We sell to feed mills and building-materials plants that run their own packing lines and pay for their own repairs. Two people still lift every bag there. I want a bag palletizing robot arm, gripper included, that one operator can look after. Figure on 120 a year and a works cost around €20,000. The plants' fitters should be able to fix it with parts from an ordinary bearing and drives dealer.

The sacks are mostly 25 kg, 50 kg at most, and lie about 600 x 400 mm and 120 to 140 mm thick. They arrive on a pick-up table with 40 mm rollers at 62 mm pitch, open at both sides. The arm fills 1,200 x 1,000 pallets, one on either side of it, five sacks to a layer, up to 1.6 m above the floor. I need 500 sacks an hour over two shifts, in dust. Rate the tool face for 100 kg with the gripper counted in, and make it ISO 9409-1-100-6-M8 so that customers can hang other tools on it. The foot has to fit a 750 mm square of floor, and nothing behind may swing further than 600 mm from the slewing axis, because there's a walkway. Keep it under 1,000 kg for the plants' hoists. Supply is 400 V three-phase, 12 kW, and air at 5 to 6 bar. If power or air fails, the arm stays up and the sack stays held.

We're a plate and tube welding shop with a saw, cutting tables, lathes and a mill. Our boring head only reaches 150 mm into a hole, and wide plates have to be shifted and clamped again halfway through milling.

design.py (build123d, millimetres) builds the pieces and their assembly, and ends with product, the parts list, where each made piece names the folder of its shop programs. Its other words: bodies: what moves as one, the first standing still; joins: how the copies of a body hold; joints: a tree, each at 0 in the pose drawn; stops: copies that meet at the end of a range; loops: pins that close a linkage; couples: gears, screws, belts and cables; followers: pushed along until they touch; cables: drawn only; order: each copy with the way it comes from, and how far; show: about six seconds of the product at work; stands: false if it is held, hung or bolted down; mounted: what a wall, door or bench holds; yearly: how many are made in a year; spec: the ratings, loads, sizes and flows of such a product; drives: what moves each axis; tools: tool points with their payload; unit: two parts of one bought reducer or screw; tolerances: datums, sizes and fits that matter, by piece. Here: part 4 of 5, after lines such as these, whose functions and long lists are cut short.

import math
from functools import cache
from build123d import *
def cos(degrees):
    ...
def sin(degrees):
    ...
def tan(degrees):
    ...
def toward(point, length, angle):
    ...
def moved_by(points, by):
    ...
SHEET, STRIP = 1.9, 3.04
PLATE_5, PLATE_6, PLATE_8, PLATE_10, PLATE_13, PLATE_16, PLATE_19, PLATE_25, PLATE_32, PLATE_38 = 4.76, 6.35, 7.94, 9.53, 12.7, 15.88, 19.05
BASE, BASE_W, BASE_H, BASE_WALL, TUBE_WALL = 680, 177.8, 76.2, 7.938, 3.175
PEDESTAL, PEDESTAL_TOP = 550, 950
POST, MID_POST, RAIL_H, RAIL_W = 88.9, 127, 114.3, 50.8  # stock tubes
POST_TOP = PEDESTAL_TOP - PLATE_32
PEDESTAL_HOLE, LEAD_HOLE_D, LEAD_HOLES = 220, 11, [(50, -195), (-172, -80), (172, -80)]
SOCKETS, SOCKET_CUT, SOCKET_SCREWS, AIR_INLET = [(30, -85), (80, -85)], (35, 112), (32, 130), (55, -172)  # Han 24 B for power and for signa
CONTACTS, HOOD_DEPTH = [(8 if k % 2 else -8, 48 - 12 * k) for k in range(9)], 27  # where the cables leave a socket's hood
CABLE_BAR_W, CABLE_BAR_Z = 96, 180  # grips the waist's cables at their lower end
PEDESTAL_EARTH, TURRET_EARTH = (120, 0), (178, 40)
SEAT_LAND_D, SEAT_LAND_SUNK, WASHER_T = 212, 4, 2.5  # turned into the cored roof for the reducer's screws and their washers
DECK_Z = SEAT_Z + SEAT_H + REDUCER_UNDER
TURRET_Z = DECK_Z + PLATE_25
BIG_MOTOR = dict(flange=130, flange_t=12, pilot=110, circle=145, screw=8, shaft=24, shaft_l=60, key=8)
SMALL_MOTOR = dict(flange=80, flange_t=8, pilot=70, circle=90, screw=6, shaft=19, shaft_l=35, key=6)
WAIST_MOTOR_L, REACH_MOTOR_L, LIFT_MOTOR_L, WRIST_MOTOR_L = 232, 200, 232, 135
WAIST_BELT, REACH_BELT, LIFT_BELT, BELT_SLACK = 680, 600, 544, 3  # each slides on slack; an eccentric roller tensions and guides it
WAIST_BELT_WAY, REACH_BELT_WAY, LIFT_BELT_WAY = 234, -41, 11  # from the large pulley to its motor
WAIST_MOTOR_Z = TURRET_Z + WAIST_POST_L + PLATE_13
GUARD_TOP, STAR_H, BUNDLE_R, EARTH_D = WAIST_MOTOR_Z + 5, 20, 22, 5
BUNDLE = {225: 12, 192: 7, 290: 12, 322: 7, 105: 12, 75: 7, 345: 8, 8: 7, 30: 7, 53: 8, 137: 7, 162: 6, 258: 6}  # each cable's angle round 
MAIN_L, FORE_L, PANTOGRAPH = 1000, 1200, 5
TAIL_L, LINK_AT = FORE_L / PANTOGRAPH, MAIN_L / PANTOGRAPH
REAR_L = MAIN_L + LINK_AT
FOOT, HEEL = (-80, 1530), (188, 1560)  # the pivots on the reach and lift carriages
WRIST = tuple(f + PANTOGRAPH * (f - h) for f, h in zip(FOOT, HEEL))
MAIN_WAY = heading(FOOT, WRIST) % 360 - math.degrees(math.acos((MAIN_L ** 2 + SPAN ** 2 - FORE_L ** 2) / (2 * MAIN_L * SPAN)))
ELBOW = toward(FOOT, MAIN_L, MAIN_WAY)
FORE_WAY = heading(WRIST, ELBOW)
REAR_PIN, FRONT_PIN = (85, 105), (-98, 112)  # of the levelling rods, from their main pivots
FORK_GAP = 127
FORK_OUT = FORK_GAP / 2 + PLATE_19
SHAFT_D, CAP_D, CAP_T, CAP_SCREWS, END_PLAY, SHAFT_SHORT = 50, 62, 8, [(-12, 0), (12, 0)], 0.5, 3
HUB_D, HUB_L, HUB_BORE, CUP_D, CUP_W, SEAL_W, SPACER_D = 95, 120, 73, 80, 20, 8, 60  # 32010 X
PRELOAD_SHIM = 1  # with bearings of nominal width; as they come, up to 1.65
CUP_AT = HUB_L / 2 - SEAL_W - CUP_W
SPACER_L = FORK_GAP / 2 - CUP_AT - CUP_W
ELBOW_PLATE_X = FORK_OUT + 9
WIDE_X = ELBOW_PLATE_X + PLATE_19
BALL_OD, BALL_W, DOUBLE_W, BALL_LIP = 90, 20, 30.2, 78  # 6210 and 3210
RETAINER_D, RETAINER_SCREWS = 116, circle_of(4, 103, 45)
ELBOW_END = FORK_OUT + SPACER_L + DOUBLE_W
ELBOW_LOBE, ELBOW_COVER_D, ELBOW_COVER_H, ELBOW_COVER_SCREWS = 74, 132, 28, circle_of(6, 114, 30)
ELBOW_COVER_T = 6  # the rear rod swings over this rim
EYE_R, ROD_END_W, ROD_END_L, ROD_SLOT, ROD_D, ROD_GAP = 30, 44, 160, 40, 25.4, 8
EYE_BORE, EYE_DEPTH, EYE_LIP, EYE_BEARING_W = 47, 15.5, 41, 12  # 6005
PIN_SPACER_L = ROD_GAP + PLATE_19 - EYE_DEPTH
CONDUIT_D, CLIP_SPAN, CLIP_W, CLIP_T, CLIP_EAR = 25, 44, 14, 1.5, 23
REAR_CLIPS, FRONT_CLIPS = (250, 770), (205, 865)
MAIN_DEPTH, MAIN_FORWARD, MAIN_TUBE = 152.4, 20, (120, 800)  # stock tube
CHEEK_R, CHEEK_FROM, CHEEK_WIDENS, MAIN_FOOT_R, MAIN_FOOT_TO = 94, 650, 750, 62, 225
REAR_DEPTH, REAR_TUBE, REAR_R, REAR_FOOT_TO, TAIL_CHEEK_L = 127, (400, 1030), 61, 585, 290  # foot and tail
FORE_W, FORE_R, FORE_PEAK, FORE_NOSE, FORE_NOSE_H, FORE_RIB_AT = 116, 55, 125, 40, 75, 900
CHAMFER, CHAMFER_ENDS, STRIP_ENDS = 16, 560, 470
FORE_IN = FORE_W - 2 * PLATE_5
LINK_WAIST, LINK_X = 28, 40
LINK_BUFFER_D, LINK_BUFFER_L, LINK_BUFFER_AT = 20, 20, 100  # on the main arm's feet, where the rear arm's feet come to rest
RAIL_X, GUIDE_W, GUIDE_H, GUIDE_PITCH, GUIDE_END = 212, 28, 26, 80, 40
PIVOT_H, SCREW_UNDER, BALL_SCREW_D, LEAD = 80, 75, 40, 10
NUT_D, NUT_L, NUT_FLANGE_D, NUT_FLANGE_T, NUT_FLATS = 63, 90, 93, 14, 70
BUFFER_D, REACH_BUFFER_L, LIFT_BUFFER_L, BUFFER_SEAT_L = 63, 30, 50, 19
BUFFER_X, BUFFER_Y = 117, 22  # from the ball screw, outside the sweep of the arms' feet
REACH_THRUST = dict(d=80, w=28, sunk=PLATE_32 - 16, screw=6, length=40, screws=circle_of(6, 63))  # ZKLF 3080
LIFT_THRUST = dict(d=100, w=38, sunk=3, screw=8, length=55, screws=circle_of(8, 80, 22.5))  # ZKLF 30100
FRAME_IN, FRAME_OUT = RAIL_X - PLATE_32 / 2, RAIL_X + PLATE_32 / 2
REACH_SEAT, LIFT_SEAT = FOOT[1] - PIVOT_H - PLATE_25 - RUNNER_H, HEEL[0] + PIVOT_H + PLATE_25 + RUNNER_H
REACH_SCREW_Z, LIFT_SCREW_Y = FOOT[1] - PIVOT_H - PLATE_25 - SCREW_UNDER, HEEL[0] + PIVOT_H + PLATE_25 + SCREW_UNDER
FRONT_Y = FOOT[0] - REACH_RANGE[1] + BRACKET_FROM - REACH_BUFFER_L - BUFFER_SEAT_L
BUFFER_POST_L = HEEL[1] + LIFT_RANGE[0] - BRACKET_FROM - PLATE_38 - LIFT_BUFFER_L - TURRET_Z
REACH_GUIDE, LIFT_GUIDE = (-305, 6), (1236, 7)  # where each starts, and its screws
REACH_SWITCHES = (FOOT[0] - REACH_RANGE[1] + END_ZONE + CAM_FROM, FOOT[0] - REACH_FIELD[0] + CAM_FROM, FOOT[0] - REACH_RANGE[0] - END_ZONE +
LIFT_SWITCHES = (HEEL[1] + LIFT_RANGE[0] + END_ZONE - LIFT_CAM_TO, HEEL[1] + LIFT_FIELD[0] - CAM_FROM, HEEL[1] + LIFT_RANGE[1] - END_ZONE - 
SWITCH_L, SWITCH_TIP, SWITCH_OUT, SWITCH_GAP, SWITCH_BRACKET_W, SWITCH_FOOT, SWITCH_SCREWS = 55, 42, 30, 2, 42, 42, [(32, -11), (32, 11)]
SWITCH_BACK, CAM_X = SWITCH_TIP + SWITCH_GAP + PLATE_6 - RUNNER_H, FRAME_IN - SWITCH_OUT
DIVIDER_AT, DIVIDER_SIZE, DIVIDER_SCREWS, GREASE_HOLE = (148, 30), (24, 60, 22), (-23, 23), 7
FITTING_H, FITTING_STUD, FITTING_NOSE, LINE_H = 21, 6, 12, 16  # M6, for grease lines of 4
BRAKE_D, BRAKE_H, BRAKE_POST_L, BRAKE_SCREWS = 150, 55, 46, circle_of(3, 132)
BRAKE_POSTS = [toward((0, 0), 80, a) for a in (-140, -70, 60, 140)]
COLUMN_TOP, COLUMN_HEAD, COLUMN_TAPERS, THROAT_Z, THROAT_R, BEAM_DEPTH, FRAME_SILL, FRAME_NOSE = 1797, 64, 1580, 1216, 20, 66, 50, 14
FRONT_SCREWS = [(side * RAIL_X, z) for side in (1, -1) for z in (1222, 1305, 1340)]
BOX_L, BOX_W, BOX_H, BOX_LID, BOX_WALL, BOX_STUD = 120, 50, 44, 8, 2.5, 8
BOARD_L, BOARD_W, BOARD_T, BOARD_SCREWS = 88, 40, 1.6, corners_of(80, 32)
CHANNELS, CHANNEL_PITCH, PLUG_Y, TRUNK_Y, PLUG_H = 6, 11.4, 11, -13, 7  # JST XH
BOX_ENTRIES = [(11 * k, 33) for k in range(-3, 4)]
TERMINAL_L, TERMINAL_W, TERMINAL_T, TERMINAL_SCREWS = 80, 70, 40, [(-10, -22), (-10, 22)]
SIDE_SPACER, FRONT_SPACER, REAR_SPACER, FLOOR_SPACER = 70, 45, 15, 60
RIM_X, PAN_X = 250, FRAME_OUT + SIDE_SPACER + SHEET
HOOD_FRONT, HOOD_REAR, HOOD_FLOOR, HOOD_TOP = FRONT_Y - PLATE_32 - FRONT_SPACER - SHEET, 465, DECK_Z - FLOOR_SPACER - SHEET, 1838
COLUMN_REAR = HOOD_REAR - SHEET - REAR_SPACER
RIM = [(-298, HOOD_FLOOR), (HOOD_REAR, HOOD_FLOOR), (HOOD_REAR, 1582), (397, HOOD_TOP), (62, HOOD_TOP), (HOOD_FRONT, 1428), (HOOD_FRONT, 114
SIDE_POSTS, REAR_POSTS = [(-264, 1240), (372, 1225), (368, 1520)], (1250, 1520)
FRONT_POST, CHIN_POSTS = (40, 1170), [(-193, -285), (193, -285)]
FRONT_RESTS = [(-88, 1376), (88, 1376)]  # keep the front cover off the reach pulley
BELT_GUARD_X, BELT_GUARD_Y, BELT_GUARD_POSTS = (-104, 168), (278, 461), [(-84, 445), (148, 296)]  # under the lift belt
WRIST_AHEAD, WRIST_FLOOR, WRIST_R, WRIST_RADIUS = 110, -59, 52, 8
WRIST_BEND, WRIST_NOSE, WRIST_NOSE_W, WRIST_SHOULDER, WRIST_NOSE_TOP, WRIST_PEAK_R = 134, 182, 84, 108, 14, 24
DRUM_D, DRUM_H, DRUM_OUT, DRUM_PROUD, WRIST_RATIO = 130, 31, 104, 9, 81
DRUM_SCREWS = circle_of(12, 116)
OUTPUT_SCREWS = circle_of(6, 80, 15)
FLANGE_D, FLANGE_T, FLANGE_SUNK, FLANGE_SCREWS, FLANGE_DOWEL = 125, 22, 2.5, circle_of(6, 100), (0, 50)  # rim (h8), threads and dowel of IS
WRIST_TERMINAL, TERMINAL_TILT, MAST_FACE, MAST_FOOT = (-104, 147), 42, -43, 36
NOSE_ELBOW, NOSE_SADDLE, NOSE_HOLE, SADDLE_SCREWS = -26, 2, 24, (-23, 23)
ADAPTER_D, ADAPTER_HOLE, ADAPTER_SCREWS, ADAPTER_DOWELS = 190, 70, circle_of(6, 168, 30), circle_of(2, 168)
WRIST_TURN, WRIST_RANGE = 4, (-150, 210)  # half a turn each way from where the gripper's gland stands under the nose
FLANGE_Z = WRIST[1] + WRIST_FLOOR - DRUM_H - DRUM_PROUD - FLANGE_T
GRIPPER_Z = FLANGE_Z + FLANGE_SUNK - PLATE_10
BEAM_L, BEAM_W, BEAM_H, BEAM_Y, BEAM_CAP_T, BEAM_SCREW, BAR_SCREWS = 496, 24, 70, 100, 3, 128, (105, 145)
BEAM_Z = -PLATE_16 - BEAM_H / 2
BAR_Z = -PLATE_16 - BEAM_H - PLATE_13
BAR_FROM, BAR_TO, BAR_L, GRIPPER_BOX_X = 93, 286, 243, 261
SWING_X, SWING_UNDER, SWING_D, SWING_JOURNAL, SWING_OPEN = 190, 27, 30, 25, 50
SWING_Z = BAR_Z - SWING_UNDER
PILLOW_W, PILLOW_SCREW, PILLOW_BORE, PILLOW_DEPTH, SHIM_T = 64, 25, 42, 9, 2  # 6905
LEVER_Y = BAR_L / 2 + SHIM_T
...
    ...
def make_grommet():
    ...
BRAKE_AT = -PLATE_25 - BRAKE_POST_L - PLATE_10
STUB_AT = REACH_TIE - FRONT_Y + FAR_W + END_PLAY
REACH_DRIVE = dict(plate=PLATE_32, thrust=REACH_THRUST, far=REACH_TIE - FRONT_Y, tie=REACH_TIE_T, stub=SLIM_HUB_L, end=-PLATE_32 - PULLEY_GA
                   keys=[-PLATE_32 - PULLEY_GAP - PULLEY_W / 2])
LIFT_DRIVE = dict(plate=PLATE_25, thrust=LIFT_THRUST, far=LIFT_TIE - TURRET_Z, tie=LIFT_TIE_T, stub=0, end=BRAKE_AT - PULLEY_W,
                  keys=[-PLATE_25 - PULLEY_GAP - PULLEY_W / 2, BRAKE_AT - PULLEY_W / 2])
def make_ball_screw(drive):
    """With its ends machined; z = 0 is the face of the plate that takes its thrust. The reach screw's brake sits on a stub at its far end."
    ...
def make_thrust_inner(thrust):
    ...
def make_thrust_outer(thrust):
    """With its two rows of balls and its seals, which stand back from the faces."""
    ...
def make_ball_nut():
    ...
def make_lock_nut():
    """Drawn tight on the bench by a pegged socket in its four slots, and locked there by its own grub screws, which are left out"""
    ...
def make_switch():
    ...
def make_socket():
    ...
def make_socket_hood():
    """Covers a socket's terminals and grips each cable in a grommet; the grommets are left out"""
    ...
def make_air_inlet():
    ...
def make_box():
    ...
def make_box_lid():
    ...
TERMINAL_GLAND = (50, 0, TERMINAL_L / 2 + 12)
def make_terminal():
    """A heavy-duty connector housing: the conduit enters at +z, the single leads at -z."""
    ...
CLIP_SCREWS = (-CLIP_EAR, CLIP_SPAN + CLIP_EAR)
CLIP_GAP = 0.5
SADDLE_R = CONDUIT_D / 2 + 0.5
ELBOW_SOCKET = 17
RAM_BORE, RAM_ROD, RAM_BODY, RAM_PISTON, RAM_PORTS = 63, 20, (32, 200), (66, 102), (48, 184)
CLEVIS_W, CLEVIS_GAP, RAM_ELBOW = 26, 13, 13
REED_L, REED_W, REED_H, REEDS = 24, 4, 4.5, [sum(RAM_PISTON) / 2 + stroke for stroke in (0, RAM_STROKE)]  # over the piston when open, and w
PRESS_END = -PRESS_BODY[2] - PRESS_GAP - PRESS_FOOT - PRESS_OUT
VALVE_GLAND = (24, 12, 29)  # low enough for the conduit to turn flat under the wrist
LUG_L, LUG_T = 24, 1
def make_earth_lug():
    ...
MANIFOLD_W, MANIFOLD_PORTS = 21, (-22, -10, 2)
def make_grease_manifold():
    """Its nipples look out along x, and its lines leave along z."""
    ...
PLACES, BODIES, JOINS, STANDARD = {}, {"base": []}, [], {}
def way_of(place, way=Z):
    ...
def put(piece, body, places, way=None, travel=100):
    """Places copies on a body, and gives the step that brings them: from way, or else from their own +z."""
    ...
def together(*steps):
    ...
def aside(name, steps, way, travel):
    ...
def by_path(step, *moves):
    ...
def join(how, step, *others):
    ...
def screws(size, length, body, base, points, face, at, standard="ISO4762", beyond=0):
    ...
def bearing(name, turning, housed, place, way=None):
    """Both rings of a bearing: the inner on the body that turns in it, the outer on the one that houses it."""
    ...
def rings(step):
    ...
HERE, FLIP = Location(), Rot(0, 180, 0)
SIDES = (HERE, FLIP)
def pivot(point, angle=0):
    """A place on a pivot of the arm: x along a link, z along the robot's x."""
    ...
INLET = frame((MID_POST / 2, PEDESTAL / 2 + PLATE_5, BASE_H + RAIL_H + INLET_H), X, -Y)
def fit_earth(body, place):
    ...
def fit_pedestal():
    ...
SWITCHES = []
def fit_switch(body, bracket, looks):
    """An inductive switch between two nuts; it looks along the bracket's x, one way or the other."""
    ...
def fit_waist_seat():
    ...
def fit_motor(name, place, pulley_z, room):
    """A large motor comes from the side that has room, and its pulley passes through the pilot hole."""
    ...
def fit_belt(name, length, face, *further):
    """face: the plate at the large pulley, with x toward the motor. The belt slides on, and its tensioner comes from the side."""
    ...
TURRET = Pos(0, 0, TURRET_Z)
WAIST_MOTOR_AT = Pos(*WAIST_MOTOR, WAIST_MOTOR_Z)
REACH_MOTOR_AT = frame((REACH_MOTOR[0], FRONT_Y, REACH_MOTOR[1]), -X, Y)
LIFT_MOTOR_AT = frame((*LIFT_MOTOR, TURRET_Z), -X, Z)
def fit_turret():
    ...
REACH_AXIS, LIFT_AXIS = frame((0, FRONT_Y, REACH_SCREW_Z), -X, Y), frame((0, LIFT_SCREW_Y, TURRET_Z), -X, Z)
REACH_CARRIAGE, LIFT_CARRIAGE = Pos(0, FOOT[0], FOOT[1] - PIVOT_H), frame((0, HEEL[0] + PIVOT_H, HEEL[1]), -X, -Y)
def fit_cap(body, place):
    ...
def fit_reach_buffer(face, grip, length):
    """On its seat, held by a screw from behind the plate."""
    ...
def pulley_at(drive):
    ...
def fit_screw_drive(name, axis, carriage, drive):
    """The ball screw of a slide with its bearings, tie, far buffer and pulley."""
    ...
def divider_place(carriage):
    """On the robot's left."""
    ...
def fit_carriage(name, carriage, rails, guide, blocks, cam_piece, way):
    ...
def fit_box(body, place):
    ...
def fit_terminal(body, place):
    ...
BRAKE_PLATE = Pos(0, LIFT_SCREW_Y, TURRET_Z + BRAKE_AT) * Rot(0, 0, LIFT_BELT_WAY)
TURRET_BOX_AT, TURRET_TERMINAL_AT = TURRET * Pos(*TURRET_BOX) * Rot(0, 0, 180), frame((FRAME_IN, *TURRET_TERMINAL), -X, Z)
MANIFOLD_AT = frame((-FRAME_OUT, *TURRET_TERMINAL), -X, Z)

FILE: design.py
def fit_slides():
    front = frame((0, FRONT_Y, 0), X, -Y)
    return [
        put("Front plate", "turret", front), screws(12, 55, "turret", front, FRONT_SCREWS, "+z", PLATE_32), *fit_box("turret", TURRET_BOX_AT), *fit_terminal("turret", TURRET_TERMINAL_AT),
        put("Grease manifold", "turret", MANIFOLD_AT, -X), screws(5, 30, "turret", MANIFOLD_AT, TERMINAL_SCREWS, "+x", MANIFOLD_W),
        *fit_motor("Reach", REACH_MOTOR_AT, pulley_at(REACH_DRIVE), Z),
        *(step for y in REACH_SWITCHES for step in fit_switch("turret", frame((FRAME_IN, y, REACH_SEAT - SWITCH_BACK), -Z, -X), -1)),
        *fit_reach_buffer(REACH_AXIS * Pos(-BUFFER_X, BUFFER_Y), PLATE_32 - 11, 50), *fit_screw_drive("Reach", REACH_AXIS, REACH_CARRIAGE, REACH_DRIVE),
        *fit_belt("Reach", REACH_BELT, front * Pos(*REACH_SCREW, PLATE_32) * Rot(0, 0, REACH_BELT_WAY)),
        put("Buffer post", "turret", TURRET * Pos(*LIFT_BUFFER)), by_path(screws(10, 30, "turret", HERE, [LIFT_BUFFER], "-z", DECK_Z + 11), -Z * 60, Y * 300),
        put("Lift buffer", "turret", TURRET * Pos(*LIFT_BUFFER, BUFFER_POST_L), travel=20), *fit_screw_drive("Lift", LIFT_AXIS, LIFT_CARRIAGE, LIFT_DRIVE),
        *fit_motor("Lift", LIFT_MOTOR_AT, pulley_at(LIFT_DRIVE), Y),
        *fit_belt("Lift", LIFT_BELT, Pos(*LIFT_SCREW, DECK_Z) * Rot(0, 0, LIFT_BELT_WAY) * Rot(180, 0, 0), -Z * 45, Y * 300),
        *(step for z in LIFT_SWITCHES for step in fit_switch("turret", frame((FRAME_IN, LIFT_SEAT + SWITCH_BACK, z), Y, -X), -1)),
        *fit_motor("Waist", WAIST_MOTOR_AT, DECK_Z + REDUCER_TOP - WAIST_MOTOR_Z, Z),
        put("Brake post", "turret", [BRAKE_PLATE * Pos(*p, PLATE_10) for p in BRAKE_POSTS], -Z), put("Brake plate", "turret", BRAKE_PLATE, -Z),
        screws(8, 70, "turret", BRAKE_PLATE, BRAKE_POSTS, "-z", 0, "ISO10642"),
        together(put("Brake", "turret", BRAKE_PLATE * Rot(180, 0, 0)), put("Brake disc", "lift screw", LIFT_AXIS * Pos(0, 0, BRAKE_AT) * Rot(180, 0, 0))),
        screws(6, 65, "turret", BRAKE_PLATE, BRAKE_SCREWS, "-z", -BRAKE_H), *fit_cap("lift screw", LIFT_AXIS * Pos(0, 0, LIFT_DRIVE["end"]) * FLIP),
        *fit_carriage("Lift", LIFT_CARRIAGE, frame((0, LIFT_SEAT, 0), X, -Y), LIFT_GUIDE, ("Shaft block", "Floating block"), "Switch cam", Z),
        *fit_carriage("Reach", REACH_CARRIAGE, Pos(0, 0, REACH_SEAT), REACH_GUIDE, ("Ear block", "Shaft block"), "Long switch cam", Z)]


MAIN, REAR, FORE, LINK = pivot(FOOT, MAIN_WAY), pivot(HEEL, MAIN_WAY), pivot(WRIST, FORE_WAY), pivot(FOOT, FORE_WAY)


def weld_arm(name, place, forward, ends, plates):
    body, start = name.lower() + " arm", place * Pos(ends[0], forward) * frame((0, 0, 0), Y, X)
    tube = put(name + " tube", body, start)
    steps = [tube, join("weld", put(name + " tube end", body, start * Pos(0, 0, ends[1] - ends[0])), tube), join("weld", put(name + " tube end", body, start * FLIP), tube)]
    return steps + [join("weld", put(piece, body, place * Pos(0, 0, z), way), tube) for piece in plates for z, way in ((FORK_GAP / 2, X), (-FORK_OUT, -X))]


def fill_hub(place, hub, housed, turning):
    """The shim is peeled to the measured gap between the cones, less 0.03 for preload, and stuck to the spacer with grease."""
    steps = [put("Hub spacer", turning, place * Pos(0, 0, -CUP_AT)), put("Preload shim", turning, place * Pos(0, 0, CUP_AT - PRELOAD_SHIM))]
    for side in SIDES:
        rollers = bearing("Roller bearing", turning, housed, place * side * Pos(0, 0, CUP_AT))
        steps += [rollers, join("press", put("Lip seal", housed, place * side * Pos(0, 0, CUP_AT + CUP_W)), hub), put("Seal spacer", turning, place * side * Pos(0, 0, CUP_AT + CUP_W))]
        join("press", rings(rollers)[1], hub)
    return steps


def fit_shaft(piece, body, place, far, near):
    """A pivot's shaft, pushed in from the near side and clamped by a cap at each end."""
    steps = [put(piece, body, place * Pos(0, 0, SHAFT_SHORT / 2 - far), travel=far + near)]
    for end in (place * Pos(0, 0, near), place * FLIP * Pos(0, 0, far)):
        steps += [put("Shaft cap", body, end, travel=10), screws(8, 25, body, end, CAP_SCREWS, "+z", CAP_T, "ISO10642")]
    return steps


def fit_block_bearings(place, turning, housed, shaft_block):
    """The right bearing floats; the left one locates the arm."""
    steps, left = [], place * FLIP * Pos(0, 0, WIDE_X)
    for side in SIDES:
        steps += [put("Block spacer", turning, place * side * Pos(0, 0, FORK_OUT)), bearing("Bearing 6210", turning, housed, place * side * Pos(0, 0, WIDE_X - BALL_W))]
    join("press", rings(steps[-1])[1], {"put": [shaft_block]})
    return steps + [put("Bearing retainer", housed, left, travel=10), screws(5, 12, housed, left, RETAINER_SCREWS, "+z", PLATE_5, "ISO7380")]


def weld_forearm():
    """The hubs get a 4 mm fillet all round inside each side while the box is still open, dressed where the bottom passes, and a sealing run outside."""
    hubs = [put("Hub", "forearm", FORE * Pos(x, 0), travel=HUB_L) for x in FORE_HUBS]
    far = put("Forearm side", "forearm", FORE * Pos(0, 0, -FORE_W / 2))
    bottom = put("Forearm bottom", "forearm", FORE * frame((0, -FORE_R, 0), X, Y), -way_of(FORE, Y))
    rib = put("Forearm rib", "forearm", FORE * frame((FORE_RIB_AT, 0, 0), Z, -X), way_of(FORE, Y), 200)
    near = put("Forearm side", "forearm", FORE * Pos(0, 0, FORE_IN / 2))
    top = put("Forearm top", "forearm", FORE * FORE_TOP * frame((0, 0, 0), -Z, -Y), way_of(FORE, Y))
    steps = [far, *(join("weld", hub, far, near) for hub in hubs), near, join("weld", bottom, far, near), join("weld", rib, far, near, bottom), join("weld", top, far, near)]
    for side, wall in ((1, near), (-1, far)):
        wide = Vector(0, -PLATE_5 - CHAMFER / 2, side * (FORE_IN - CHAMFER) / 2)
        along, across = (Vector(CHAMFER_ENDS - FORE_NOSE, -PLATE_5, side * FORE_IN / 2) - wide).normalized(), Vector(0, -side, 1).normalized()
        steps.append(join("weld", put("Forearm strip", "forearm", FORE * FORE_TOP * frame(wide, across, across.cross(along))), top, wall))
    for x, hub, turning in zip(FORE_HUBS, hubs, ("wrist", "main arm", "rear arm")):
        steps += fill_hub(FORE * Pos(x, 0), hub, "forearm", turning)
    return steps


def fit_arms():
    plates = [put("Link plate", "short link", LINK * Pos(0, 0, z), way) for z, way in ((LINK_X - PLATE_13, X), (-LINK_X, -X))]
    hubs = [put("Hub", "short link", LINK * Pos(x, 0), travel=HUB_L) for x in (0, TAIL_L)]
    link = [plates[0], *(join("weld", hub, *plates) for hub in hubs), plates[1],
            *fill_hub(LINK, hubs[0], "short link", "main arm"), *fill_hub(LINK * Pos(TAIL_L, 0), hubs[1], "short link", "rear arm")]
    rear = weld_arm("Rear", REAR, 0, REAR_TUBE, ("Rear foot", "Tail cheek"))
    rear.insert(4, join("weld", put("Heel spacer", "rear arm", REAR * Pos(0, 0, -FORK_GAP / 2), -X), *rear[3:5]))
    main, up = weld_arm("Main", MAIN, MAIN_FORWARD, MAIN_TUBE, ("Main foot", "Elbow cheek")), way_of(MAIN, X)
    main.append(put("Buffer", "main arm", [MAIN * p for p in spots([(LINK_BUFFER_AT, s * (FORK_OUT - PLATE_19 / 2)) for s in (1, -1)], "-y", -MAIN_FOOT_R)], travel=15))
    return [*fit_pin("reach carriage", pin_face(LOW_REAR_PIN, 1)),
            *aside("main arm", main, up, 300), *aside("short link", link, way_of(LINK, X), 200),
            *fit_block_bearings(pivot(FOOT), "main arm", "reach carriage", "Shaft block-2"), *fit_shaft("Long shaft", "main arm", MAIN, WIDE_X, WIDE_X),
            *aside("rear arm", rear, Z, 400),
            *fit_block_bearings(pivot(HEEL), "rear arm", "lift carriage", "Shaft block-1"), *fit_shaft("Long shaft", "rear arm", REAR, WIDE_X, WIDE_X),
            *fit_shaft("Short shaft", "rear arm", REAR * Pos(LINK_AT, 0), FORK_OUT, FORK_OUT), *aside("forearm", weld_forearm(), up, 300),
            *fit_shaft("Short shaft", "rear arm", REAR * Pos(REAR_L, 0), FORK_OUT, FORK_OUT)]


def fit_pin(body, face):
    """A rod's pin, pushed through its plate from behind; z looks out of the plate toward the rod."""
    return [put("Rod pin", body, face * Pos(0, 0, END_PLAY / 2 - PLATE_19), -way_of(face), 45), *fit_cap(body, face * FLIP * Pos(0, 0, PLATE_19))]


def pin_face(point, side):
    """The face of a plate that looks at the rear rod (side 1) or at the front rod (side -1)."""
    return frame((WIDE_X if side > 0 else ELBOW_PLATE_X, *point), Y, X * side)


LOW_REAR_PIN, HIGH_REAR_PIN = moved_by([FOOT, ELBOW], REAR_PIN)
LOW_FRONT_PIN, HIGH_FRONT_PIN = moved_by([WRIST, ELBOW], FRONT_PIN)
REAR_ROD = frame((WIDE_X + ROD_GAP + PLATE_19 / 2, *LOW_REAR_PIN), (0, cos(MAIN_WAY), sin(MAIN_WAY)), X)
FRONT_ROD = frame((ELBOW_PLATE_X - ROD_GAP - PLATE_19 / 2, *LOW_FRONT_PIN), (0, cos(FORE_WAY), sin(FORE_WAY)), -X)


def weld_rod(name, place, centres, pins):
    body = name.lower() + " rod"
    tube = put(name + " rod", body, place * frame((ROD_END_L - ROD_SLOT, 0, 0), Y, X))
    ends = [place * Pos(x, 0, -PLATE_19 / 2) * Rot(0, 0, turn) for x, turn in ((0, 0), (centres, 180))]
    eyes = [join("weld", put("Rod end", body, end, -way_of(end, X)), tube) for end in ends]
    steps = [tube, *eyes]
    for end, eye, pin in zip(ends, eyes, pins):
        steps.append(bearing("Bearing 6005", pin, body, end * Pos(0, 0, PLATE_19 - EYE_DEPTH)))
        join("press", rings(steps[-1])[1], eye)
        steps.append(put("Pin spacer", pin, end * Pos(0, 0, -ROD_GAP), -way_of(end)))
    return steps


def fit_clips(body, place, where):
    steps = []
    for x in where:
        clip = place * frame((x, 0, 0), -Y, X)
        rod_tube = {"put": [body.capitalize() + "-1"]}
        steps += [join("clamp", put("Clip half", body, half, way_of(half, Y), 20), rod_tube) for half in (clip, clip * Rot(180, 0, 0))]
        bolts = [(s, 0) for s in CLIP_SCREWS]
        steps += [screws(5, 10, body, clip, bolts, "+y", CLIP_GAP + CLIP_T), put("Clip nut", body, [clip * p for p in spots(bolts, "-y", -CLIP_GAP - CLIP_T)], travel=12)]
    return steps


def cap_of_rod(body, point, side):
    return fit_cap(body, pin_face(point, side) * Pos(0, 0, PIN_SPACER_L + EYE_BEARING_W))


WRIST_AXIS = Pos(0, WRIST[0] - WRIST_AHEAD, WRIST[1] + WRIST_FLOOR)
WRIST_SHELL = frame((0, WRIST[0] - WRIST_NOSE, WRIST[1]), -X, Y)
WRIST_MOTOR_AT = WRIST_AXIS * Pos(0, 0, PLATE_16) * Rot(0, 0, 180)
WRIST_TERMINAL_AT = frame((MAST_FACE, *moved_by([WRIST], WRIST_TERMINAL)[0]), X, (0, cos(TERMINAL_TILT), sin(TERMINAL_TILT)))
GRIPPER = Pos(0, WRIST[0] - WRIST_AHEAD, GRIPPER_Z) * Rot(0, 0, WRIST_TURN)


def build_wrist():
    shell, floor, flange = put("Wrist shell", "wrist", WRIST_SHELL), put("Wrist floor", "wrist", WRIST_AXIS, -Z), GRIPPER * Pos(0, 0, FLANGE_Z - GRIPPER_Z)
    bosses = [join("weld", put("Wrist boss", "wrist", pivot(WRIST) * side * Pos(0, 0, FORK_GAP / 2), Y), shell) for side in SIDES]
    disc = put("Tool flange", "gripper", flange, -Z)
    dowel = join("press", put("Dowel 8x20", "gripper", flange * Pos(*FLANGE_DOWEL, -7), -Z), disc)
    return [shell, *bosses, join("weld", floor, shell), join("weld", put("Pin lug", "wrist", pivot(WRIST) * Pos(0, 0, ELBOW_PLATE_X), Z, 200), shell, floor),
            join("weld", put("Wrist mast", "wrist", pivot(WRIST) * Pos(0, 0, MAST_FACE - PLATE_8), Z, 200), floor),
            together(put("Wrist reducer case", "wrist", WRIST_AXIS, -Z), put("Wrist reducer output", "gripper", WRIST_AXIS * Rot(0, 0, WRIST_TURN)),
                     put("Wrist reducer input", "wrist rotor", WRIST_AXIS * Rot(0, 0, 180))),
            screws(6, 45, "wrist", WRIST_AXIS, DRUM_SCREWS, "-z", -DRUM_H),
            together(put("Wrist motor", "wrist", WRIST_MOTOR_AT, travel=200), put("Wrist rotor", "wrist rotor", WRIST_MOTOR_AT)),
            screws(6, 20, "wrist", WRIST_MOTOR_AT, motor_screws(SMALL_MOTOR), "+z", SMALL_MOTOR["flange_t"]),
            *(put(piece, "wrist", WRIST_SHELL * Pos(0, z) * FLIP) for piece, z in (("Conduit elbow", NOSE_ELBOW), ("Saddle", NOSE_SADDLE))),
            screws(5, 8, "wrist", WRIST_SHELL, SADDLE_HOLES, "-z", -CLIP_T, "ISO7380"),
            *aside("tool flange", [disc, dowel], -Z, 30), screws(6, 25, "gripper", flange, OUTPUT_SCREWS, "-z", 7)]

def fit_levelling():
    elbow, plate = pivot(ELBOW), pivot(ELBOW) * Pos(0, 0, ELBOW_PLATE_X)
    triangle, balls = put("Elbow plate", "elbow plate", plate), bearing("Bearing 3210", "main arm", "elbow plate", elbow * Pos(0, 0, FORK_OUT + SPACER_L))
    join("press", rings(balls)[1], triangle)
    parts = [triangle, balls, *fit_pin("elbow plate", pin_face(HIGH_REAR_PIN, 1))]
    shaft, *caps = fit_shaft("Elbow shaft", "main arm", MAIN * Pos(MAIN_L, 0), FORK_OUT, ELBOW_END)
    return [shaft, put("Seal spacer", "main arm", elbow * Pos(0, 0, FORK_OUT)), *aside("elbow plate", parts, X, 80), *caps,
            put("Elbow cover", "elbow plate", elbow * Pos(0, 0, WIDE_X)), screws(6, 20, "elbow plate", elbow, ELBOW_COVER_SCREWS, "+z", WIDE_X + ELBOW_COVER_T, "ISO10642"),
            *aside("rear rod", weld_rod("Rear", REAR_ROD, MAIN_L, ("reach carriage", "elbow plate")) + fit_clips("rear rod", REAR_ROD, REAR_CLIPS), X, 40),
            *cap_of_rod("reach carriage", LOW_REAR_PIN, 1), *cap_of_rod("elbow plate", HIGH_REAR_PIN, 1)]


def fit_wrist():
    rod_steps = weld_rod("Front", FRONT_ROD, FORE_L, ("wrist", "elbow plate")) + fit_clips("front rod", FRONT_ROD, FRONT_CLIPS)
    return [*aside("wrist", build_wrist(), -Y, 200), *fit_shaft("Long shaft", "wrist", pivot(WRIST), WIDE_X, WIDE_X),
            *aside("front rod", rod_steps, way_of(FORE, Y), 200), *fit_pin("wrist", pin_face(LOW_FRONT_PIN, -1)), *fit_pin("elbow plate", pin_face(HIGH_FRONT_PIN, -1)),
            *cap_of_rod("wrist", LOW_FRONT_PIN, -1), *cap_of_rod("elbow plate", HIGH_FRONT_PIN, -1), *fit_terminal("wrist", WRIST_TERMINAL_AT)]


HALVES = {"right": GRIPPER, "left": GRIPPER * Rot(0, 0, 180)}
FRONT_BEAM_FACE = GRIPPER * frame((0, -BEAM_Y - BEAM_W / 2, BEAM_Z), X, -Y)
GRIPPER_BOX_AT = GRIPPER * Pos(GRIPPER_BOX_X, 0, BAR_Z + PLATE_13) * Rot(0, 0, 90)


def swing_place(side):
    return HALVES[side] * frame((SWING_X, 0, SWING_Z), X, -Y)


def ram_place(side):
    return HALVES[side] * frame((RAM_TAIL[0], -RAM_Y, RAM_TAIL[1]), X, -Y) * Rot(0, 0, RAM_WAY)


def build_beam(side):
    beam = HALVES[side] * frame((0, -BEAM_Y, BEAM_Z), -Y, -X)
    steps = [put("Gripper beam", "gripper", beam)]
    for end in SIDES:
        cap = beam * end * Pos(0, 0, BEAM_L / 2)
        steps += [put("Beam cap", "gripper", cap), screws(5, 12, "gripper", cap, [(0, 0)], "+z", BEAM_CAP_T, "ISO7380")]
    return steps


def fit_clevis_pin(body, eye):
    place = eye * Pos(0, 0, -CLEVIS_W / 2) * FLIP
    pin = put("Clevis pin", body, place, travel=35)
    return [pin, join("snap", put("E-clip", body, place * Pos(0, 0, -CLEVIS_W - 1.23), way_of(place, -X), 20), pin)]


def fit_ram(side):
    ram = ram_place(side)
    foot = ram * Rot(0, 0, -RAM_WAY)
    return [put("Ram foot", "gripper", foot, -Z), screws(6, 20, "gripper", foot, RAM_FOOT_SCREWS, "-y", -RAM_TAIL[1] - PLATE_16 - RAM_FOOT[2]),
            together(put("Ram barrel", side + " barrel", ram, -Z, 150), put("Ram rod", side + " piston", ram),
                     put("Reed switch", side + " barrel", [ram * Pos(x, RAM_D / 2) for x in REEDS])), *fit_clevis_pin("gripper", foot)]


def build_row(side):
    body, swing = side + " fingers", swing_place(side)
    row = swing * Rot(0, 0, SWING_OPEN)
    keys = [put("Lever key", body, row * Pos(at - X * BIG_KEY_SUNK), way_of(row, X), 10) for at in LEVER_KEYS]
    crank, hub, apron = row * Pos(0, 0, RAM_Y - PLATE_13 / 2), row * Pos(0, 0, RAM_Y - CRANK_HUB_L / 2), row * frame((APRON_X, 0, 0), Z, -X)
    arm = put("Crank", body, crank)
    steps = [put("Swing shaft", body, row), put("Crank key", body, row * Pos(CRANK_KEY - X * BIG_KEY_SUNK), way_of(row, X), 10),
             *aside(side + " crank", [arm, join("weld", put("Crank hub", body, hub, travel=CRANK_HUB_L), arm)], way_of(row), 120),
             screws(6, 10, body, hub, [CRANK_SET_SCREW], "-x", -SWING_D / 2 - 10, "ISO4026"),
             join("press", put("Crank bush", body, crank * Pos(*toward((0, 0), CRANK_L, CRANK_WAY), 0.35), travel=20), arm)]
    for end, key, lever_z in ((HERE, keys[1], LEVER_Y), (FLIP, keys[0], -LEVER_Y - PLATE_19)):
        pillow, balls = put("Pillow block", "gripper", swing * end * Pos(0, 0, BAR_L / 2 - PLATE_19)), bearing("Bearing 6905", body, "gripper", swing * end * Pos(0, 0, BAR_L / 2 - PILLOW_DEPTH))
        join("press", rings(balls)[1], pillow)
        steps += [pillow, balls, put("Shim", body, row * end * Pos(0, 0, BAR_L / 2)), key, put("Finger lever", body, row * Pos(0, 0, lever_z), way_of(row * end)),
                  *fit_cap(body, row * end * Pos(0, 0, LEVER_Y + PLATE_19))]
    plate = put("Finger plate", body, apron)
    fingers = join("weld", put("Finger", body, [row * Pos(0, 0, z) for z in FINGER_PLACES], way_of(row, -Y), 130), plate)  # TIG
    return steps + [*aside(side + " comb", [plate, fingers], way_of(row, -Y), 130), screws(6, 16, body, apron, APRON_SCREWS, "+z", STRIP, "ISO7380")]


def build_gripper():
    """Built and tried on the bench."""
    press, valves, regulator = GRIPPER * Pos(0, 0, -PLATE_16), FRONT_BEAM_FACE * Pos(VALVE_X, 0), FRONT_BEAM_FACE * Pos(REGULATOR_X, 0)
    steps = [put("Gripper plate", "gripper", GRIPPER), together(put("Press cylinder", "gripper", press, -Z), put("Press ram", "press plate", press)),
             screws(5, 25, "gripper", GRIPPER, PRESS_TOP_SCREWS, "+z", 0, "ISO10642"),
             put("Pressure switch", "gripper", press * spots([PRESSURE_SWITCH], "-z", 0)[0]), screws(4, 12, "gripper", press, SWITCH_FIXINGS, "-z", -4),
             *fit_earth("gripper", GRIPPER * Pos(*EARTH_STUD))]
    for side in HALVES:
        steps += [*fit_ram(side), *aside(side + " beam", build_beam(side), -Z, 160)]
    steps.append(screws(8, 30, "gripper", GRIPPER, TOP_BEAM_SCREWS, "+z", 0))
    for side, half in HALVES.items():
        row = [*build_row(side), put("Side bar", "gripper", half * Pos(0, 0, BAR_Z)), screws(6, 25, "gripper", half, PILLOW_SCREWS, "+z", BAR_Z + PLATE_13, "ISO10642")]
        steps += [*aside(side + " fingers", row, -Z, 120), *fit_clevis_pin(side + " piston", ram_place(side) * Pos(RAM_L, 0))]
        steps.append(by_path(screws(8, 30, "gripper", half, BAR_BEAM_SCREWS, "-z", BAR_Z), -Z * 32, way_of(half, -X) * 40, -Z * 300))
    return steps + [*fit_box("gripper", GRIPPER_BOX_AT), put("Valve block", "gripper", valves), screws(5, 35, "gripper", valves, [(s * VALVE_SCREW, 0) for s in (-1, 1)], "+z", 24),
                    put("Regulator", "gripper", regulator), screws(5, 12, "gripper", regulator, [(s * REGULATOR_SCREW, 0) for s in (-1, 1)], "+z", 4),
                    put("Press plate", "press plate", press * Pos(0, 0, PRESS_END - SHEET), -Z, 200),
                    screws(5, 10, "press plate", press, PRESS_FOOT_SCREWS, "-z", PRESS_END - SHEET, "ISO7380")]


def fit_gripper():
    adapter = put("Tool adapter", "gripper", GRIPPER)
    dowel = join("press", put("Dowel 8x20", "gripper", GRIPPER * Pos(*ADAPTER_DOWELS[0], PLATE_10 - 20), -Z), adapter)
    diamond = join("press", put("Diamond pin 8x20", "gripper", GRIPPER * frame((*ADAPTER_DOWELS[1], PLATE_10), Y, -Z)), adapter)
    return [*aside("tool adapter", [adapter, dowel, diamond], -Z, 30), screws(8, 20, "gripper", GRIPPER, FLANGE_SCREWS, "-z", 0),
            *aside("gripper", build_gripper(), -Z, 60),
            *(by_path(screws(8, 25, "gripper", GRIPPER, [p], "+z", PLATE_10), Z * 27, way_of(GRIPPER, Vector(p)) * 4) for p in ADAPTER_SCREWS)]


def fit_covers():
    def posts(length, points, face, at):
        sign = 1 if face[0] == "+" else -1
        STANDARD["Cover screw"] = ("ISO7380", 6, 12)
        return put(f"Hex spacer {length}", "turret", spots(points, face, at), travel=40), put("Cover screw", "turret", spots(points, face, at + sign * (length + SHEET)), travel=14)

    fixings = [posts(SIDE_SPACER, SIDE_POSTS, "+x", FRAME_OUT), posts(SIDE_SPACER, SIDE_POSTS, "-x", -FRAME_OUT), posts(FRONT_SPACER, [FRONT_POST], "-y", FRONT_Y - PLATE_32),
               [by_path(step, -Z * 15, -Y * 200) for step in posts(FLOOR_SPACER, CHIN_POSTS, "-z", DECK_Z)], posts(REAR_SPACER, frame_points(REAR_POSTS), "+y", COLUMN_REAR)]
    fixings.append([by_path(step, -Z * 80, Y * 300) for step in posts(FLOOR_SPACER, BELT_GUARD_POSTS, "-z", DECK_Z)])
    steps, cheek = [spacers for spacers, heads in fixings], frame((0, RIM[3][0] - 2.6, HOOD_TOP), X, -Z)
    steps += [by_path(put(f"Hex spacer {FRONT_SPACER}", "turret", spots(FRONT_RESTS, "-y", FRONT_Y - PLATE_32)), -Y * 60, X * 500),
              put("Belt guard", "turret", Pos(0, 0, HOOD_FLOOR), -Z, 120)]
    for name, out in (("Right", X), ("Left", -X)):
        pan = put(name + " pan", "turret", frame(out * PAN_X, Y * -out.X, -out))
        steps += aside(name.lower() + " cover", [pan, join("weld", put(name + " cheek", "turret", cheek, -out), pan)], out, 250)  # seams are welded and ground
    steps += [put("Front cover", "turret", frame((0, *RIM[5]), X, Y), -Y, 150), put("Rear cover", "turret", frame((0, *RIM[1]), X, -Y), Y, 200)]
    return steps + [heads for spacers, heads in fixings]


ORDER = [*fit_pedestal(), *fit_waist_seat(), *fit_turret(), *fit_slides(), *fit_arms(), *fit_levelling(), *fit_wrist(), *fit_gripper(), *fit_covers()]


# ---- Cables and hoses

def inside(place, *points):
    return [(place * Pos(Vector(p))).position for p in points]


def laid(body, radius, corners):
    """Points and directions along straight runs with round corners."""
    corners = [Vector(c) for c in corners]
    ways = [(b - a).normalized() for a, b in zip(corners, corners[1:])]
    through = [[body, corners[0], ways[0]]]
    for corner, before, after in zip(corners[1:], ways, ways[1:]):
        short = radius * tan(before.get_angle(after) / 2)
        through += [[body, corner - before * short, before], [body, corner + after * short, after]]
    return through + [[body, corners[-1], ways[-1]]]


def cable(d, finish, *runs):
    return {"d": d, "finish": finish, "through": [point for body, corners in runs for point in laid(body, BEND * d, corners)]}


def plug(place, motor, length, way, which, straight):
    """The last corner before a motor's power (0) or encoder (1) plug, and the plug."""
    x, y, z = motor_plugs(motor, length, way)[which]
    return inside(place, (x, y, z + way * straight), (x, y, z - way * 2))


def box_entry(place, which, straight):
    """Through a grommet and down to the board: the trunk (0) in the middle, three channels' plugs to each side."""
    (x, z), top = BOX_ENTRIES[which + CHANNELS // 2], BOX_STUD + BOARD_T + PLUG_H
    socket = (CHANNEL_PITCH * (which - math.copysign(0.5, which)), PLUG_Y, top) if which else (0, TRUNK_Y, top)
    return inside(place, (x, BOX_W / 2 + straight, z), (x, PLUG_Y if which else 6, z), socket)


BEND = 3.3
POWER, SIGNAL, SENSOR, AIR, EARTH = "black rubber", "dark grey rubber", "dark grey rubber", "black plastic", "green and yellow plastic"
ARCH, LOW, SOCKET_BACK = GUARD_TOP + 50, TURRET_Z + 40, 16


def from_socket(source):
    """Out of a socket's hood and round toward the floor; the lowest cable turns first."""
    return inside(INLET, (*source, SOCKET_BACK), (*source, 170 + 0.5 * source[1]))


def through_waist(finish, source, angle, onward):
    """Torsion-rated: from the connector plate under the cable bar and up the waist's axis, where 990 mm hang free to twist; the earth runs in the middle."""
    d, (x, y) = (EARTH_D, (0, 0)) if angle is None else (BUNDLE[angle], toward((0, 0), BUNDLE_R, angle))
    (start, turn), low = from_socket(source), BASE_H + 12 - 0.2 * source[1]
    return cable(d, finish, ("base", [start, turn, (turn.X, turn.Y, low), (x, y, low), (x, y, CABLE_BAR_Z + STAR_H)]),
                 ("turret", [(x, y, GUARD_TOP - STAR_H - 4), (x, y, ARCH), *onward]))


def contact(socket, k):
    return moved_by(CONTACTS, SOCKETS[socket])[k]


def to_terminal(k):
    x, y, z = inside(TURRET_TERMINAL_AT, (14 + 14 * k, 0, -TERMINAL_L / 2))[0]
    return [(x, 80 + 8 * k, ARCH), (x, 120 + 4 * k, LOW), (x, y, LOW), (x, y, z)]


def base_cables():
    brake_hole = (*BRAKE_LEAD_HOLE, LOW)
    return [
        through_waist(POWER, contact(0, 0), 225, plug(WAIST_MOTOR_AT, BIG_MOTOR, WAIST_MOTOR_L, -1, 0, 99)),
        through_waist(SIGNAL, contact(1, 0), 192, plug(WAIST_MOTOR_AT, BIG_MOTOR, WAIST_MOTOR_L, -1, 1, 147)),
        through_waist(POWER, contact(0, 1), 290, plug(REACH_MOTOR_AT, BIG_MOTOR, REACH_MOTOR_L, 1, 0, 85)),
        through_waist(SIGNAL, contact(1, 1), 322, plug(REACH_MOTOR_AT, BIG_MOTOR, REACH_MOTOR_L, 1, 1, 85)),
        through_waist(POWER, contact(0, 2), 105, [(40, 120, ARCH), (90, 220, LOW + 40), *plug(LIFT_MOTOR_AT, BIG_MOTOR, LIFT_MOTOR_L, -1, 0, 75)]),
        through_waist(SIGNAL, contact(1, 2), 75, [(56, 112, ARCH), (108, 220, LOW + 25), *plug(LIFT_MOTOR_AT, BIG_MOTOR, LIFT_MOTOR_L, -1, 1, 135)]),
        through_waist(POWER, contact(0, 3), 345, to_terminal(0)),
        through_waist(SIGNAL, contact(1, 3), 8, to_terminal(1)),
        through_waist(SENSOR, contact(1, 4), 30, to_terminal(2)),
        through_waist(AIR, AIR_INLET, 53, to_terminal(3)),
        through_waist(SENSOR, contact(1, 5), 137, [(-40, 95, ARCH), (-34, 160, ARCH - 50), *box_entry(TURRET_BOX_AT, 0, 30)]),
        through_waist(POWER, contact(0, 4), 162, [(-150, 90, ARCH), brake_hole, (*BRAKE_LEAD_HOLE, TURRET_Z + BRAKE_AT - 30), *inside(BRAKE_PLATE, (-BRAKE_D / 2, 14, -30))]),
        through_waist(POWER, contact(0, 7), 258, [(-45, -30, ARCH + 16), *inside(REACH_AXIS, *((45, z, STUB_AT + 18) for z in (ARCH + 16 - REACH_SCREW_Z, -39.7)))]),
        through_waist(EARTH, contact(0, 5), None, [(TURRET_EARTH[0], TURRET_EARTH[1] - 60, ARCH), *inside(TURRET * Pos(*TURRET_EARTH), (0, -60, 2.5), (0, -LUG_L, 2.5))]),
        cable(EARTH_D, EARTH, ("base", [*inside(INLET, (*contact(0, 6), SOCKET_BACK), (*contact(0, 6), 150)), *inside(Pos(*PEDESTAL_EARTH, CABLE_BAR_Z + 2.5), (0, 60, 0), (0, LUG_L, 0))])),
    ]


def switch_leads():
    ends, leads = [inside(switch, (0, 0, SWITCH_TIP - SWITCH_L), (0, 0, SWITCH_TIP - SWITCH_L - 16)) for switch in SWITCHES], []
    for k, ((end, back), hole) in enumerate(zip(ends, LEAD_HOLES)):  # down the inside of the rear middle post
        (start, turn), post = inside(INLET, (*contact(1, 6 + k), SOCKET_BACK), (*contact(1, 6 + k), 64)), (40 - 6 * k, PEDESTAL / 2 - RAIL_W - 8)
        corner = (back.X, hole[1]) if k else (hole[0], back.Y)
        leads.append(cable(4.5, SENSOR, ("base", [end, back, (*corner, end.Z + 4), (*hole, end.Z + 4), (*hole, POST_TOP - 40), (*post, POST_TOP - 90 - 20 * k), (*post, turn.Z), turn, start])))
    for k, (end, back) in enumerate(ends[3:6]):
        x, y, z = (FRAME_IN - 14, end.X, end.X)[k], 4 + 14 * k, LOW + 8 * k
        leads.append(cable(4.5, SENSOR, ("turret", [end, back, *[(x, end.Y + 60, back.Z + 4)] * (k == 0), (x, y, back.Z), (x, y, z), (120 - 8 * k, 100, LOW), (66, 178 - 7 * k, LOW - 10),
                                                    *box_entry(TURRET_BOX_AT, 1 + k, 22 + 7 * k)])))
    for k, (end, back) in enumerate(ends[6:]):
        y, wall, z = end.Y + 40 + 8 * k, FRAME_IN - 6, TURRET_Z + 18 + 6 * k
        drop = [(wall, y, LIFT_SWITCHES[0] + 40)] * (k > 0)
        leads.append(cable(4.5, SENSOR, ("turret", [end, (end.X, y, end.Z), *drop, (wall, y, 1362), (wall, y, z), (wall, 285, z), (105, 270, z), (100, 200 - 6 * k, z),
                                                    *box_entry(TURRET_BOX_AT, k - 3, 20 + 6 * k)])))
    return leads


def carriage_lines(body, carriage):
    """From the divider to the elbow over each runner's port, and through the carriage to the fitting in the ball nut's flange."""
    side, (x, y), half, nose = -way_of(carriage, X).X, DIVIDER_AT, DIVIDER_SIZE[0] / 2, RAIL_X - FITTING_NOSE
    first, second = (port[1] for port in RUNNER_PORTS[:2])
    near = [[(x + half, port, LINE_H), (nose, port, LINE_H)] for port in (first, second)]
    out = [[(x - half, y + 8 - 8 * k, LINE_H), (x - half - 14 - 4 * k, y + 8 - 8 * k, LINE_H), (x - half - 14 - 4 * k, 86 - 5 * k, LINE_H)] for k in range(3)]
    far = [[*out[k], (-lane, 86 - 5 * k, LINE_H), (-lane, port, LINE_H), (-nose, port, LINE_H)] for k, (lane, port) in enumerate(((x, second), (x - 10, first)))]
    nut = [*out[2], (0, 76, LINE_H), (*NUT_GREASE, LINE_H), (*NUT_GREASE, NUT_FLANGE_D / 2 + FITTING_H - PLATE_25 - SCREW_UNDER)]
    return [cable(4, "clear", (body, inside(carriage, *((side * a, b, c) for a, b, c in way)))) for way in (*near, *far, nut)]


def grease_lines():
    """One nipple feeds the waist reducer through the side frame's window, and one each carriage through a free loop."""
    first, window = inside(MANIFOLD_AT, (MANIFOLD_W / 2, MANIFOLD_PORTS[2], -30))[0], TURRET_Z + FRAME_SILL + 12
    lift, reach = (inside(MANIFOLD_AT, (MANIFOLD_W / 2, y, 30))[0] for y in MANIFOLD_PORTS[:2])
    inlets = [inside(divider_place(carriage), (0, 0, DIVIDER_SIZE[2]))[0] for carriage in (REACH_CARRIAGE, LIFT_CARRIAGE)]
    loops = [[["turret", reach, Z], ["turret", (-268, 200, 1400), Z], ["turret", (-262, 150, 1600), (0, -0.6, 0.8)], ["reach carriage", inlets[0] + (-20, 30, 130), (0.3, -0.5, -0.8)],
              ["reach carriage", inlets[0], -Z]],
             [["turret", lift, Z], ["turret", (-276, 240, 1400), Z], ["turret", (-240, 215, 1660), (0.5, -0.5, 0.7)], ["lift carriage", inlets[1] + (-25, -85, 70), -Z],
              ["lift carriage", inlets[1], Y]]]
    return [cable(4, "clear", ("turret", [first, (first.X, first.Y, window), (first.X, 75, window), (-80, 75, window), (-80, 75, TURRET_Z - 3)])),
            *({"d": 6, "finish": AIR, "through": through} for through in loops), *carriage_lines("reach carriage", REACH_CARRIAGE), *carriage_lines("lift carriage", LIFT_CARRIAGE)]


def in_clip(body, rod, along, way):
    return [body, inside(rod, (along, -CLIP_SPAN, 0))[0], way_of(rod, X) * way]


def gland(body, terminal, way):
    return [body, inside(terminal, TERMINAL_GLAND)[0], way_of(terminal) * way]


def conduits():
    """Corrugated polyamide. One run goes from the turret to the wrist, slides in its clips and has its slack in the housing; one loop of 800, bent no tighter than R 90, drops to the gripper.

    At either end of the wrist's range it lies round the shell and takes 720.
    """
    arm = [gland("turret", TURRET_TERMINAL_AT, 1), ["turret", (152, 228, 1660), Z], ["turret", (152, 160, 1770), -Y], ["reach carriage", (145, 30, 1735), -Y],
           in_clip("rear rod", REAR_ROD, 130, 1),
           *(in_clip("rear rod", REAR_ROD, x, 1) for x in REAR_CLIPS), ["rear rod", (165, -505, 2298), (0.5, -0.8, -0.3)],
           ["elbow plate", (185, -590, 2190), (-0.1, -0.55, -0.8)], ["elbow plate", (160, -705, 2117), (-0.15, -1, 0)], ["front rod", (130, -841, 2196), (-0.25, -0.8, 0.6)],
           ["front rod", (92, -955, 2240), (-0.3, -1, -0.1)], in_clip("front rod", FRONT_ROD, FRONT_CLIPS[1], -1),
           ["front rod", inside(FRONT_ROD, (500, 10 - CLIP_SPAN, 0))[0], -way_of(FRONT_ROD, X)], in_clip("front rod", FRONT_ROD, FRONT_CLIPS[0], -1), gland("wrist", WRIST_TERMINAL_AT, -1)]
    valve = inside(FRONT_BEAM_FACE * Pos(VALVE_X, 0), VALVE_GLAND)[0]
    loop = [["wrist", LOOP_START, Z], ["wrist", LOOP_START + Z * 30, Z], *(["wrist", *station] for station in LOOP), ["gripper", valve + Z * 8, -Z], ["gripper", valve, -Z]]
    return [{"d": CONDUIT_D, "finish": "#3a4447 plastic", "through": through} for through in (arm, loop)]


LOOP_START = inside(WRIST_SHELL, (0, NOSE_ELBOW + ELBOW_SOCKET, -SADDLE_R))[0]
LOOP = [((0, -1615, 1495), Z), ((-105, -1591, 1602), (-1, 0.2, 0)), ((-211, -1580, 1498), (0, -0.1, -1)), ((-140, -1631, 1352), (0.64, -0.4, -0.66))]


def wrist_leads():
    def from_terminal(x, straight):
        return inside(WRIST_TERMINAL_AT, (x, 0, -TERMINAL_L / 2), (x, 0, -TERMINAL_L / 2 - straight))

    leads = []
    for which, (d, finish) in enumerate(((8, POWER), (7, SIGNAL))):
        corner, end = plug(WRIST_MOTOR_AT, SMALL_MOTOR, WRIST_MOTOR_L, 1, which, 0)
        start = from_terminal(end.X - MAST_FACE, 0)[0]
        leads.append(cable(d, finish, ("wrist", [start, (end.X, end.Y, start.Z - (start.Y - end.Y) * tan(TERMINAL_TILT)), end])))
    for k, (d, finish) in enumerate(((8, AIR), (7, SENSOR))):  # air and signals for the gripper
        start, corner = from_terminal(TERMINAL_W - 2, 39 - 11 * k)
        end = inside(WRIST_SHELL, (-5, NOSE_ELBOW + 4 - 8 * k, -SADDLE_R - 4))[0]
        leads.append(cable(d, finish, ("wrist", [start, corner, (corner.X, corner.Y, end.Z + 80), (end.X, corner.Y, end.Z + 38), (end.X, corner.Y, end.Z), end])))
    earth = [["wrist", inside(WRIST_TERMINAL_AT, (20, -TERMINAL_T / 2, -30))[0], (0, -0.6, 0.8)], ["wrist", (-30, -1550, 1585), (-0.5, 0.2, 0.8)],
             *(["wrist", Vector(point) + Y * 16, way] for point, way in LOOP[1:]), ["gripper", inside(GRIPPER, (EARTH_STUD[0], -116, 18))[0], (0.1, 0.2, -1)],
             ["gripper", inside(GRIPPER * Pos(*EARTH_STUD), (0, -LUG_L, 2.5))[0], way_of(GRIPPER, Y)]]
    return leads + [{"d": 3, "finish": EARTH, "through": earth}]  # tied along the loop; bonds the gripper across the wrist's bearings


def gripper_leads():
    face, under = -BEAM_Y - BEAM_W / 2, BEAM_Z - VALVE_SIZE[2] / 2

    def from_valves(x, z):
        return inside(GRIPPER, (x, face - 20, under), (x, face - 20, z))

    def to_port(side, which):
        return inside(ram_place(side), (RAM_PORTS[which], 4 - RAM_D / 2 - RAM_ELBOW, 0))

    def to_press(x, z):
        return inside(GRIPPER, (x, -48, z), (x, -PRESS_BODY[1] / 2, z))

    def reed(side, which, end, straight):
        return inside(ram_place(side), *((REEDS[which] + end * along, RAM_D / 2 + 3, 0) for along in (REED_L / 2, REED_L / 2 + straight)))

    def reed_lead(way, *sides):
        """Its ends rock with the barrels."""
        lead = cable(3, SENSOR, ("gripper", way))
        for points, side in zip((lead["through"][:3], lead["through"][-3:]), sides):
            for point in points:
                point[0] = side + " barrel"
        return lead

    high, low = -106, -115  # two layers, under the rams and over the raised press plate
    hoses = [from_valves(-56, low) + inside(GRIPPER, (30, -72, low)) + to_port("right", 1), from_valves(-86, high) + to_port("right", 0),
             from_valves(-48, high) + inside(GRIPPER, (20, -100, high), (88, -84, high), (88, 10, high)) + to_port("left", 0),
             from_valves(-94, high) + inside(GRIPPER, (-90, 10, high)) + to_port("left", 1),
             from_valves(-66, high) + to_press(-10, high), from_valves(-78, high) + inside(GRIPPER, (-50, -70, high)) + to_press(-24, high),
             from_valves(-114, low) + inside(GRIPPER, (-104, PRESSURE_SWITCH[1], low), (*PRESSURE_SWITCH, low), (*PRESSURE_SWITCH, -PLATE_16 - 24))]
    links = [inside(FRONT_BEAM_FACE, (VALVE_X - VALVE_SIZE[0] / 2, y, 16), (REGULATOR_X + 12, y, 16)) for y in (-12, 12)]
    # The two reeds of a kind are wired in series, so each input is on only when both rows are there.
    reeds = [reed_lead(reed("left", 1, 1, 14) + inside(GRIPPER, (-56, 10, -22), (-56, -30, -22), (-8, -34, -22)) + reed("right", 1, -1, 10)[::-1], "left", "right"),
             reed_lead(reed("right", 1, 1, 70) + box_entry(GRIPPER_BOX_AT, -3, 70), "right"),
             reed_lead(reed("right", 0, -1, 16) + inside(GRIPPER, (-66, 10, -27), (-40, 30, -22), (2, 34, -22)) + reed("left", 0, 1, 10)[::-1], "right", "left"),
             reed_lead(reed("left", 0, -1, 16) + inside(GRIPPER, (88, 22, -30)) + box_entry(GRIPPER_BOX_AT, 2, 70), "left")]
    pressure = inside(GRIPPER, (PRESSURE_SWITCH[0] + 20, PRESSURE_SWITCH[1], -36), (170, PRESSURE_SWITCH[1], -36), (170, PRESSURE_SWITCH[1], -4), (170, 60, -4)) + box_entry(GRIPPER_BOX_AT, 3, 50)
    return [*(cable(6, "clear", ("gripper", way)) for way in hoses), *(cable(8, "clear", ("gripper", way)) for way in links), *reeds, cable(4.5, SENSOR, ("gripper", pressure)),
            cable(7, SENSOR, ("gripper", from_valves(-44, low) + inside(GRIPPER, (76, -112, low), (76, -10, low), (76, 0, -50)) + box_entry(GRIPPER_BOX_AT, 0, 95)))]


def copies(piece, shape):
    return [place * shape for place in PLACES[piece]]


if __name__ == "__main__":
    assembly = Compound(children=[
        *copies("Base tube", make_base_tube()),  # Base tube
        *copies("Anchor sleeve", make_anchor_sleeve()),  # Anchor sleeve
        *copies("Corner post", make_corner_post()),  # Corner post
        *copies("Pedestal rail", make_pedestal_rail()),  # Pedestal rail
        *copies("Middle post", make_middle_post()),  # Middle post
        *copies("Pedestal plate", make_pedestal_plate()),  # Pedestal plate
        *copies("Cable bar", make_cable_bar()),  # Cable bar
        *copies("Inlet plate", make_inlet_plate()),  # Inlet plate

        *copies("Earth lug", make_earth_lug()),  # Earth lug
        *copies("Socket hood", make_socket_hood()),  # Socket hood
        *copies("Socket", make_socket()),  # Socket
        *copies("Air inlet", make_air_inlet()),  # Air inlet
        *copies("Dowel 10x30", make_dowel(10, 30)),  # Dowel 10x30
        *copies("Diamond pin 10x30", make_diamond_pin(10, 30)),  # Diamond pin 10x30
        *copies("Waist seat", make_waist_seat()),  # Waist seat
        *copies("Washer M12", plain_ring(13, 24, 0, WASHER_T)),  # Washer M12
        *copies("Stop block", make_stop_block()),  # Stop block
        *copies("Buffer", make_buffer(LINK_BUFFER_D, LINK_BUFFER_L, 6, 10)),  # Buffer
        *copies("Switch nut", make_nut(12, 18, 6)),  # Switch nut
        *copies("Switch bracket", make_switch_bracket()),  # Switch bracket
        *copies("Switch", make_switch()),  # Switch
        *copies("Turret plate", make_turret_plate()),  # Turret plate
        *copies("Side frame", make_side_frame()),  # Side frame
        *copies("Stop dog", make_stop_dog()),  # Stop dog
        *copies("Dog keeper", make_dog_keeper()),  # Dog keeper
        *copies("Shock absorber", make_absorber()),  # Shock absorber
        *copies("Absorber plunger", make_plunger()),  # Absorber plunger
        *copies("Waist deck", make_waist_deck()),  # Waist deck
        *copies("Cable guard", make_cable_guard()),  # Cable guard
        *copies("Waist reducer case", make_reducer_case()),  # Waist reducer case
        *copies("Waist reducer output", make_reducer_output()),  # Waist reducer output
        *copies("Waist reducer input", make_reducer_input()),  # Waist reducer input
        *copies("Waist pulley", make_waist_pulley()),  # Waist pulley
        *copies("Waist belt", make_belt(WAIST_BELT)),  # Waist belt
        *copies("Tensioner hub", make_tensioner_hub()),  # Tensioner hub
        *copies("Tensioner roller", make_tensioner_roller()),  # Tensioner roller
        *copies("Deck post", make_deck_post()),  # Deck post
        *copies("Cable star", make_cable_star()),  # Cable star
        *copies("Grommet", make_grommet()),  # Grommet
        *copies("Front plate", make_front_plate()),  # Front plate
        *copies("Junction box", make_box()),  # Junction box
        *copies("Signal board", make_signal_board()),  # Signal board
        *copies("Junction box lid", make_box_lid()),  # Junction box lid
        *copies("Terminal housing", make_terminal()),  # Terminal housing
        *copies("Grease manifold", make_grease_manifold()),  # Grease manifold
        *copies("Buffer seat", make_buffer_seat()),  # Buffer seat
        *copies("Reach buffer", make_reach_buffer()),  # Reach buffer
        *copies("Lift buffer", make_buffer(BUFFER_D, LIFT_BUFFER_L, 10, 14)),  # Lift buffer
        *copies("Reach ball screw", make_ball_screw(REACH_DRIVE)),  # Reach ball screw
        *copies("Ball nut", make_ball_nut()),  # Ball nut
        *copies("Reach thrust bearing inner", make_thrust_inner(REACH_THRUST)),  # Reach thrust bearing inner
        *copies("Reach thrust bearing outer", make_thrust_outer(REACH_THRUST)),  # Reach thrust bearing outer
        *copies("Lift thrust bearing inner", make_thrust_inner(LIFT_THRUST)),  # Lift thrust bearing inner
        *copies("Lift thrust bearing outer", make_thrust_outer(LIFT_THRUST)),  # Lift thrust bearing outer
        *copies("Nut bracket", make_nut_bracket()),  # Nut bracket
        *copies("Lock nut", make_lock_nut()),  # Lock nut
        *copies("Large key", make_key(BIG_KEY_W, 7, BIG_KEY_L)),  # Large key
        *copies("Reach tie", make_reach_tie()),  # Reach tie
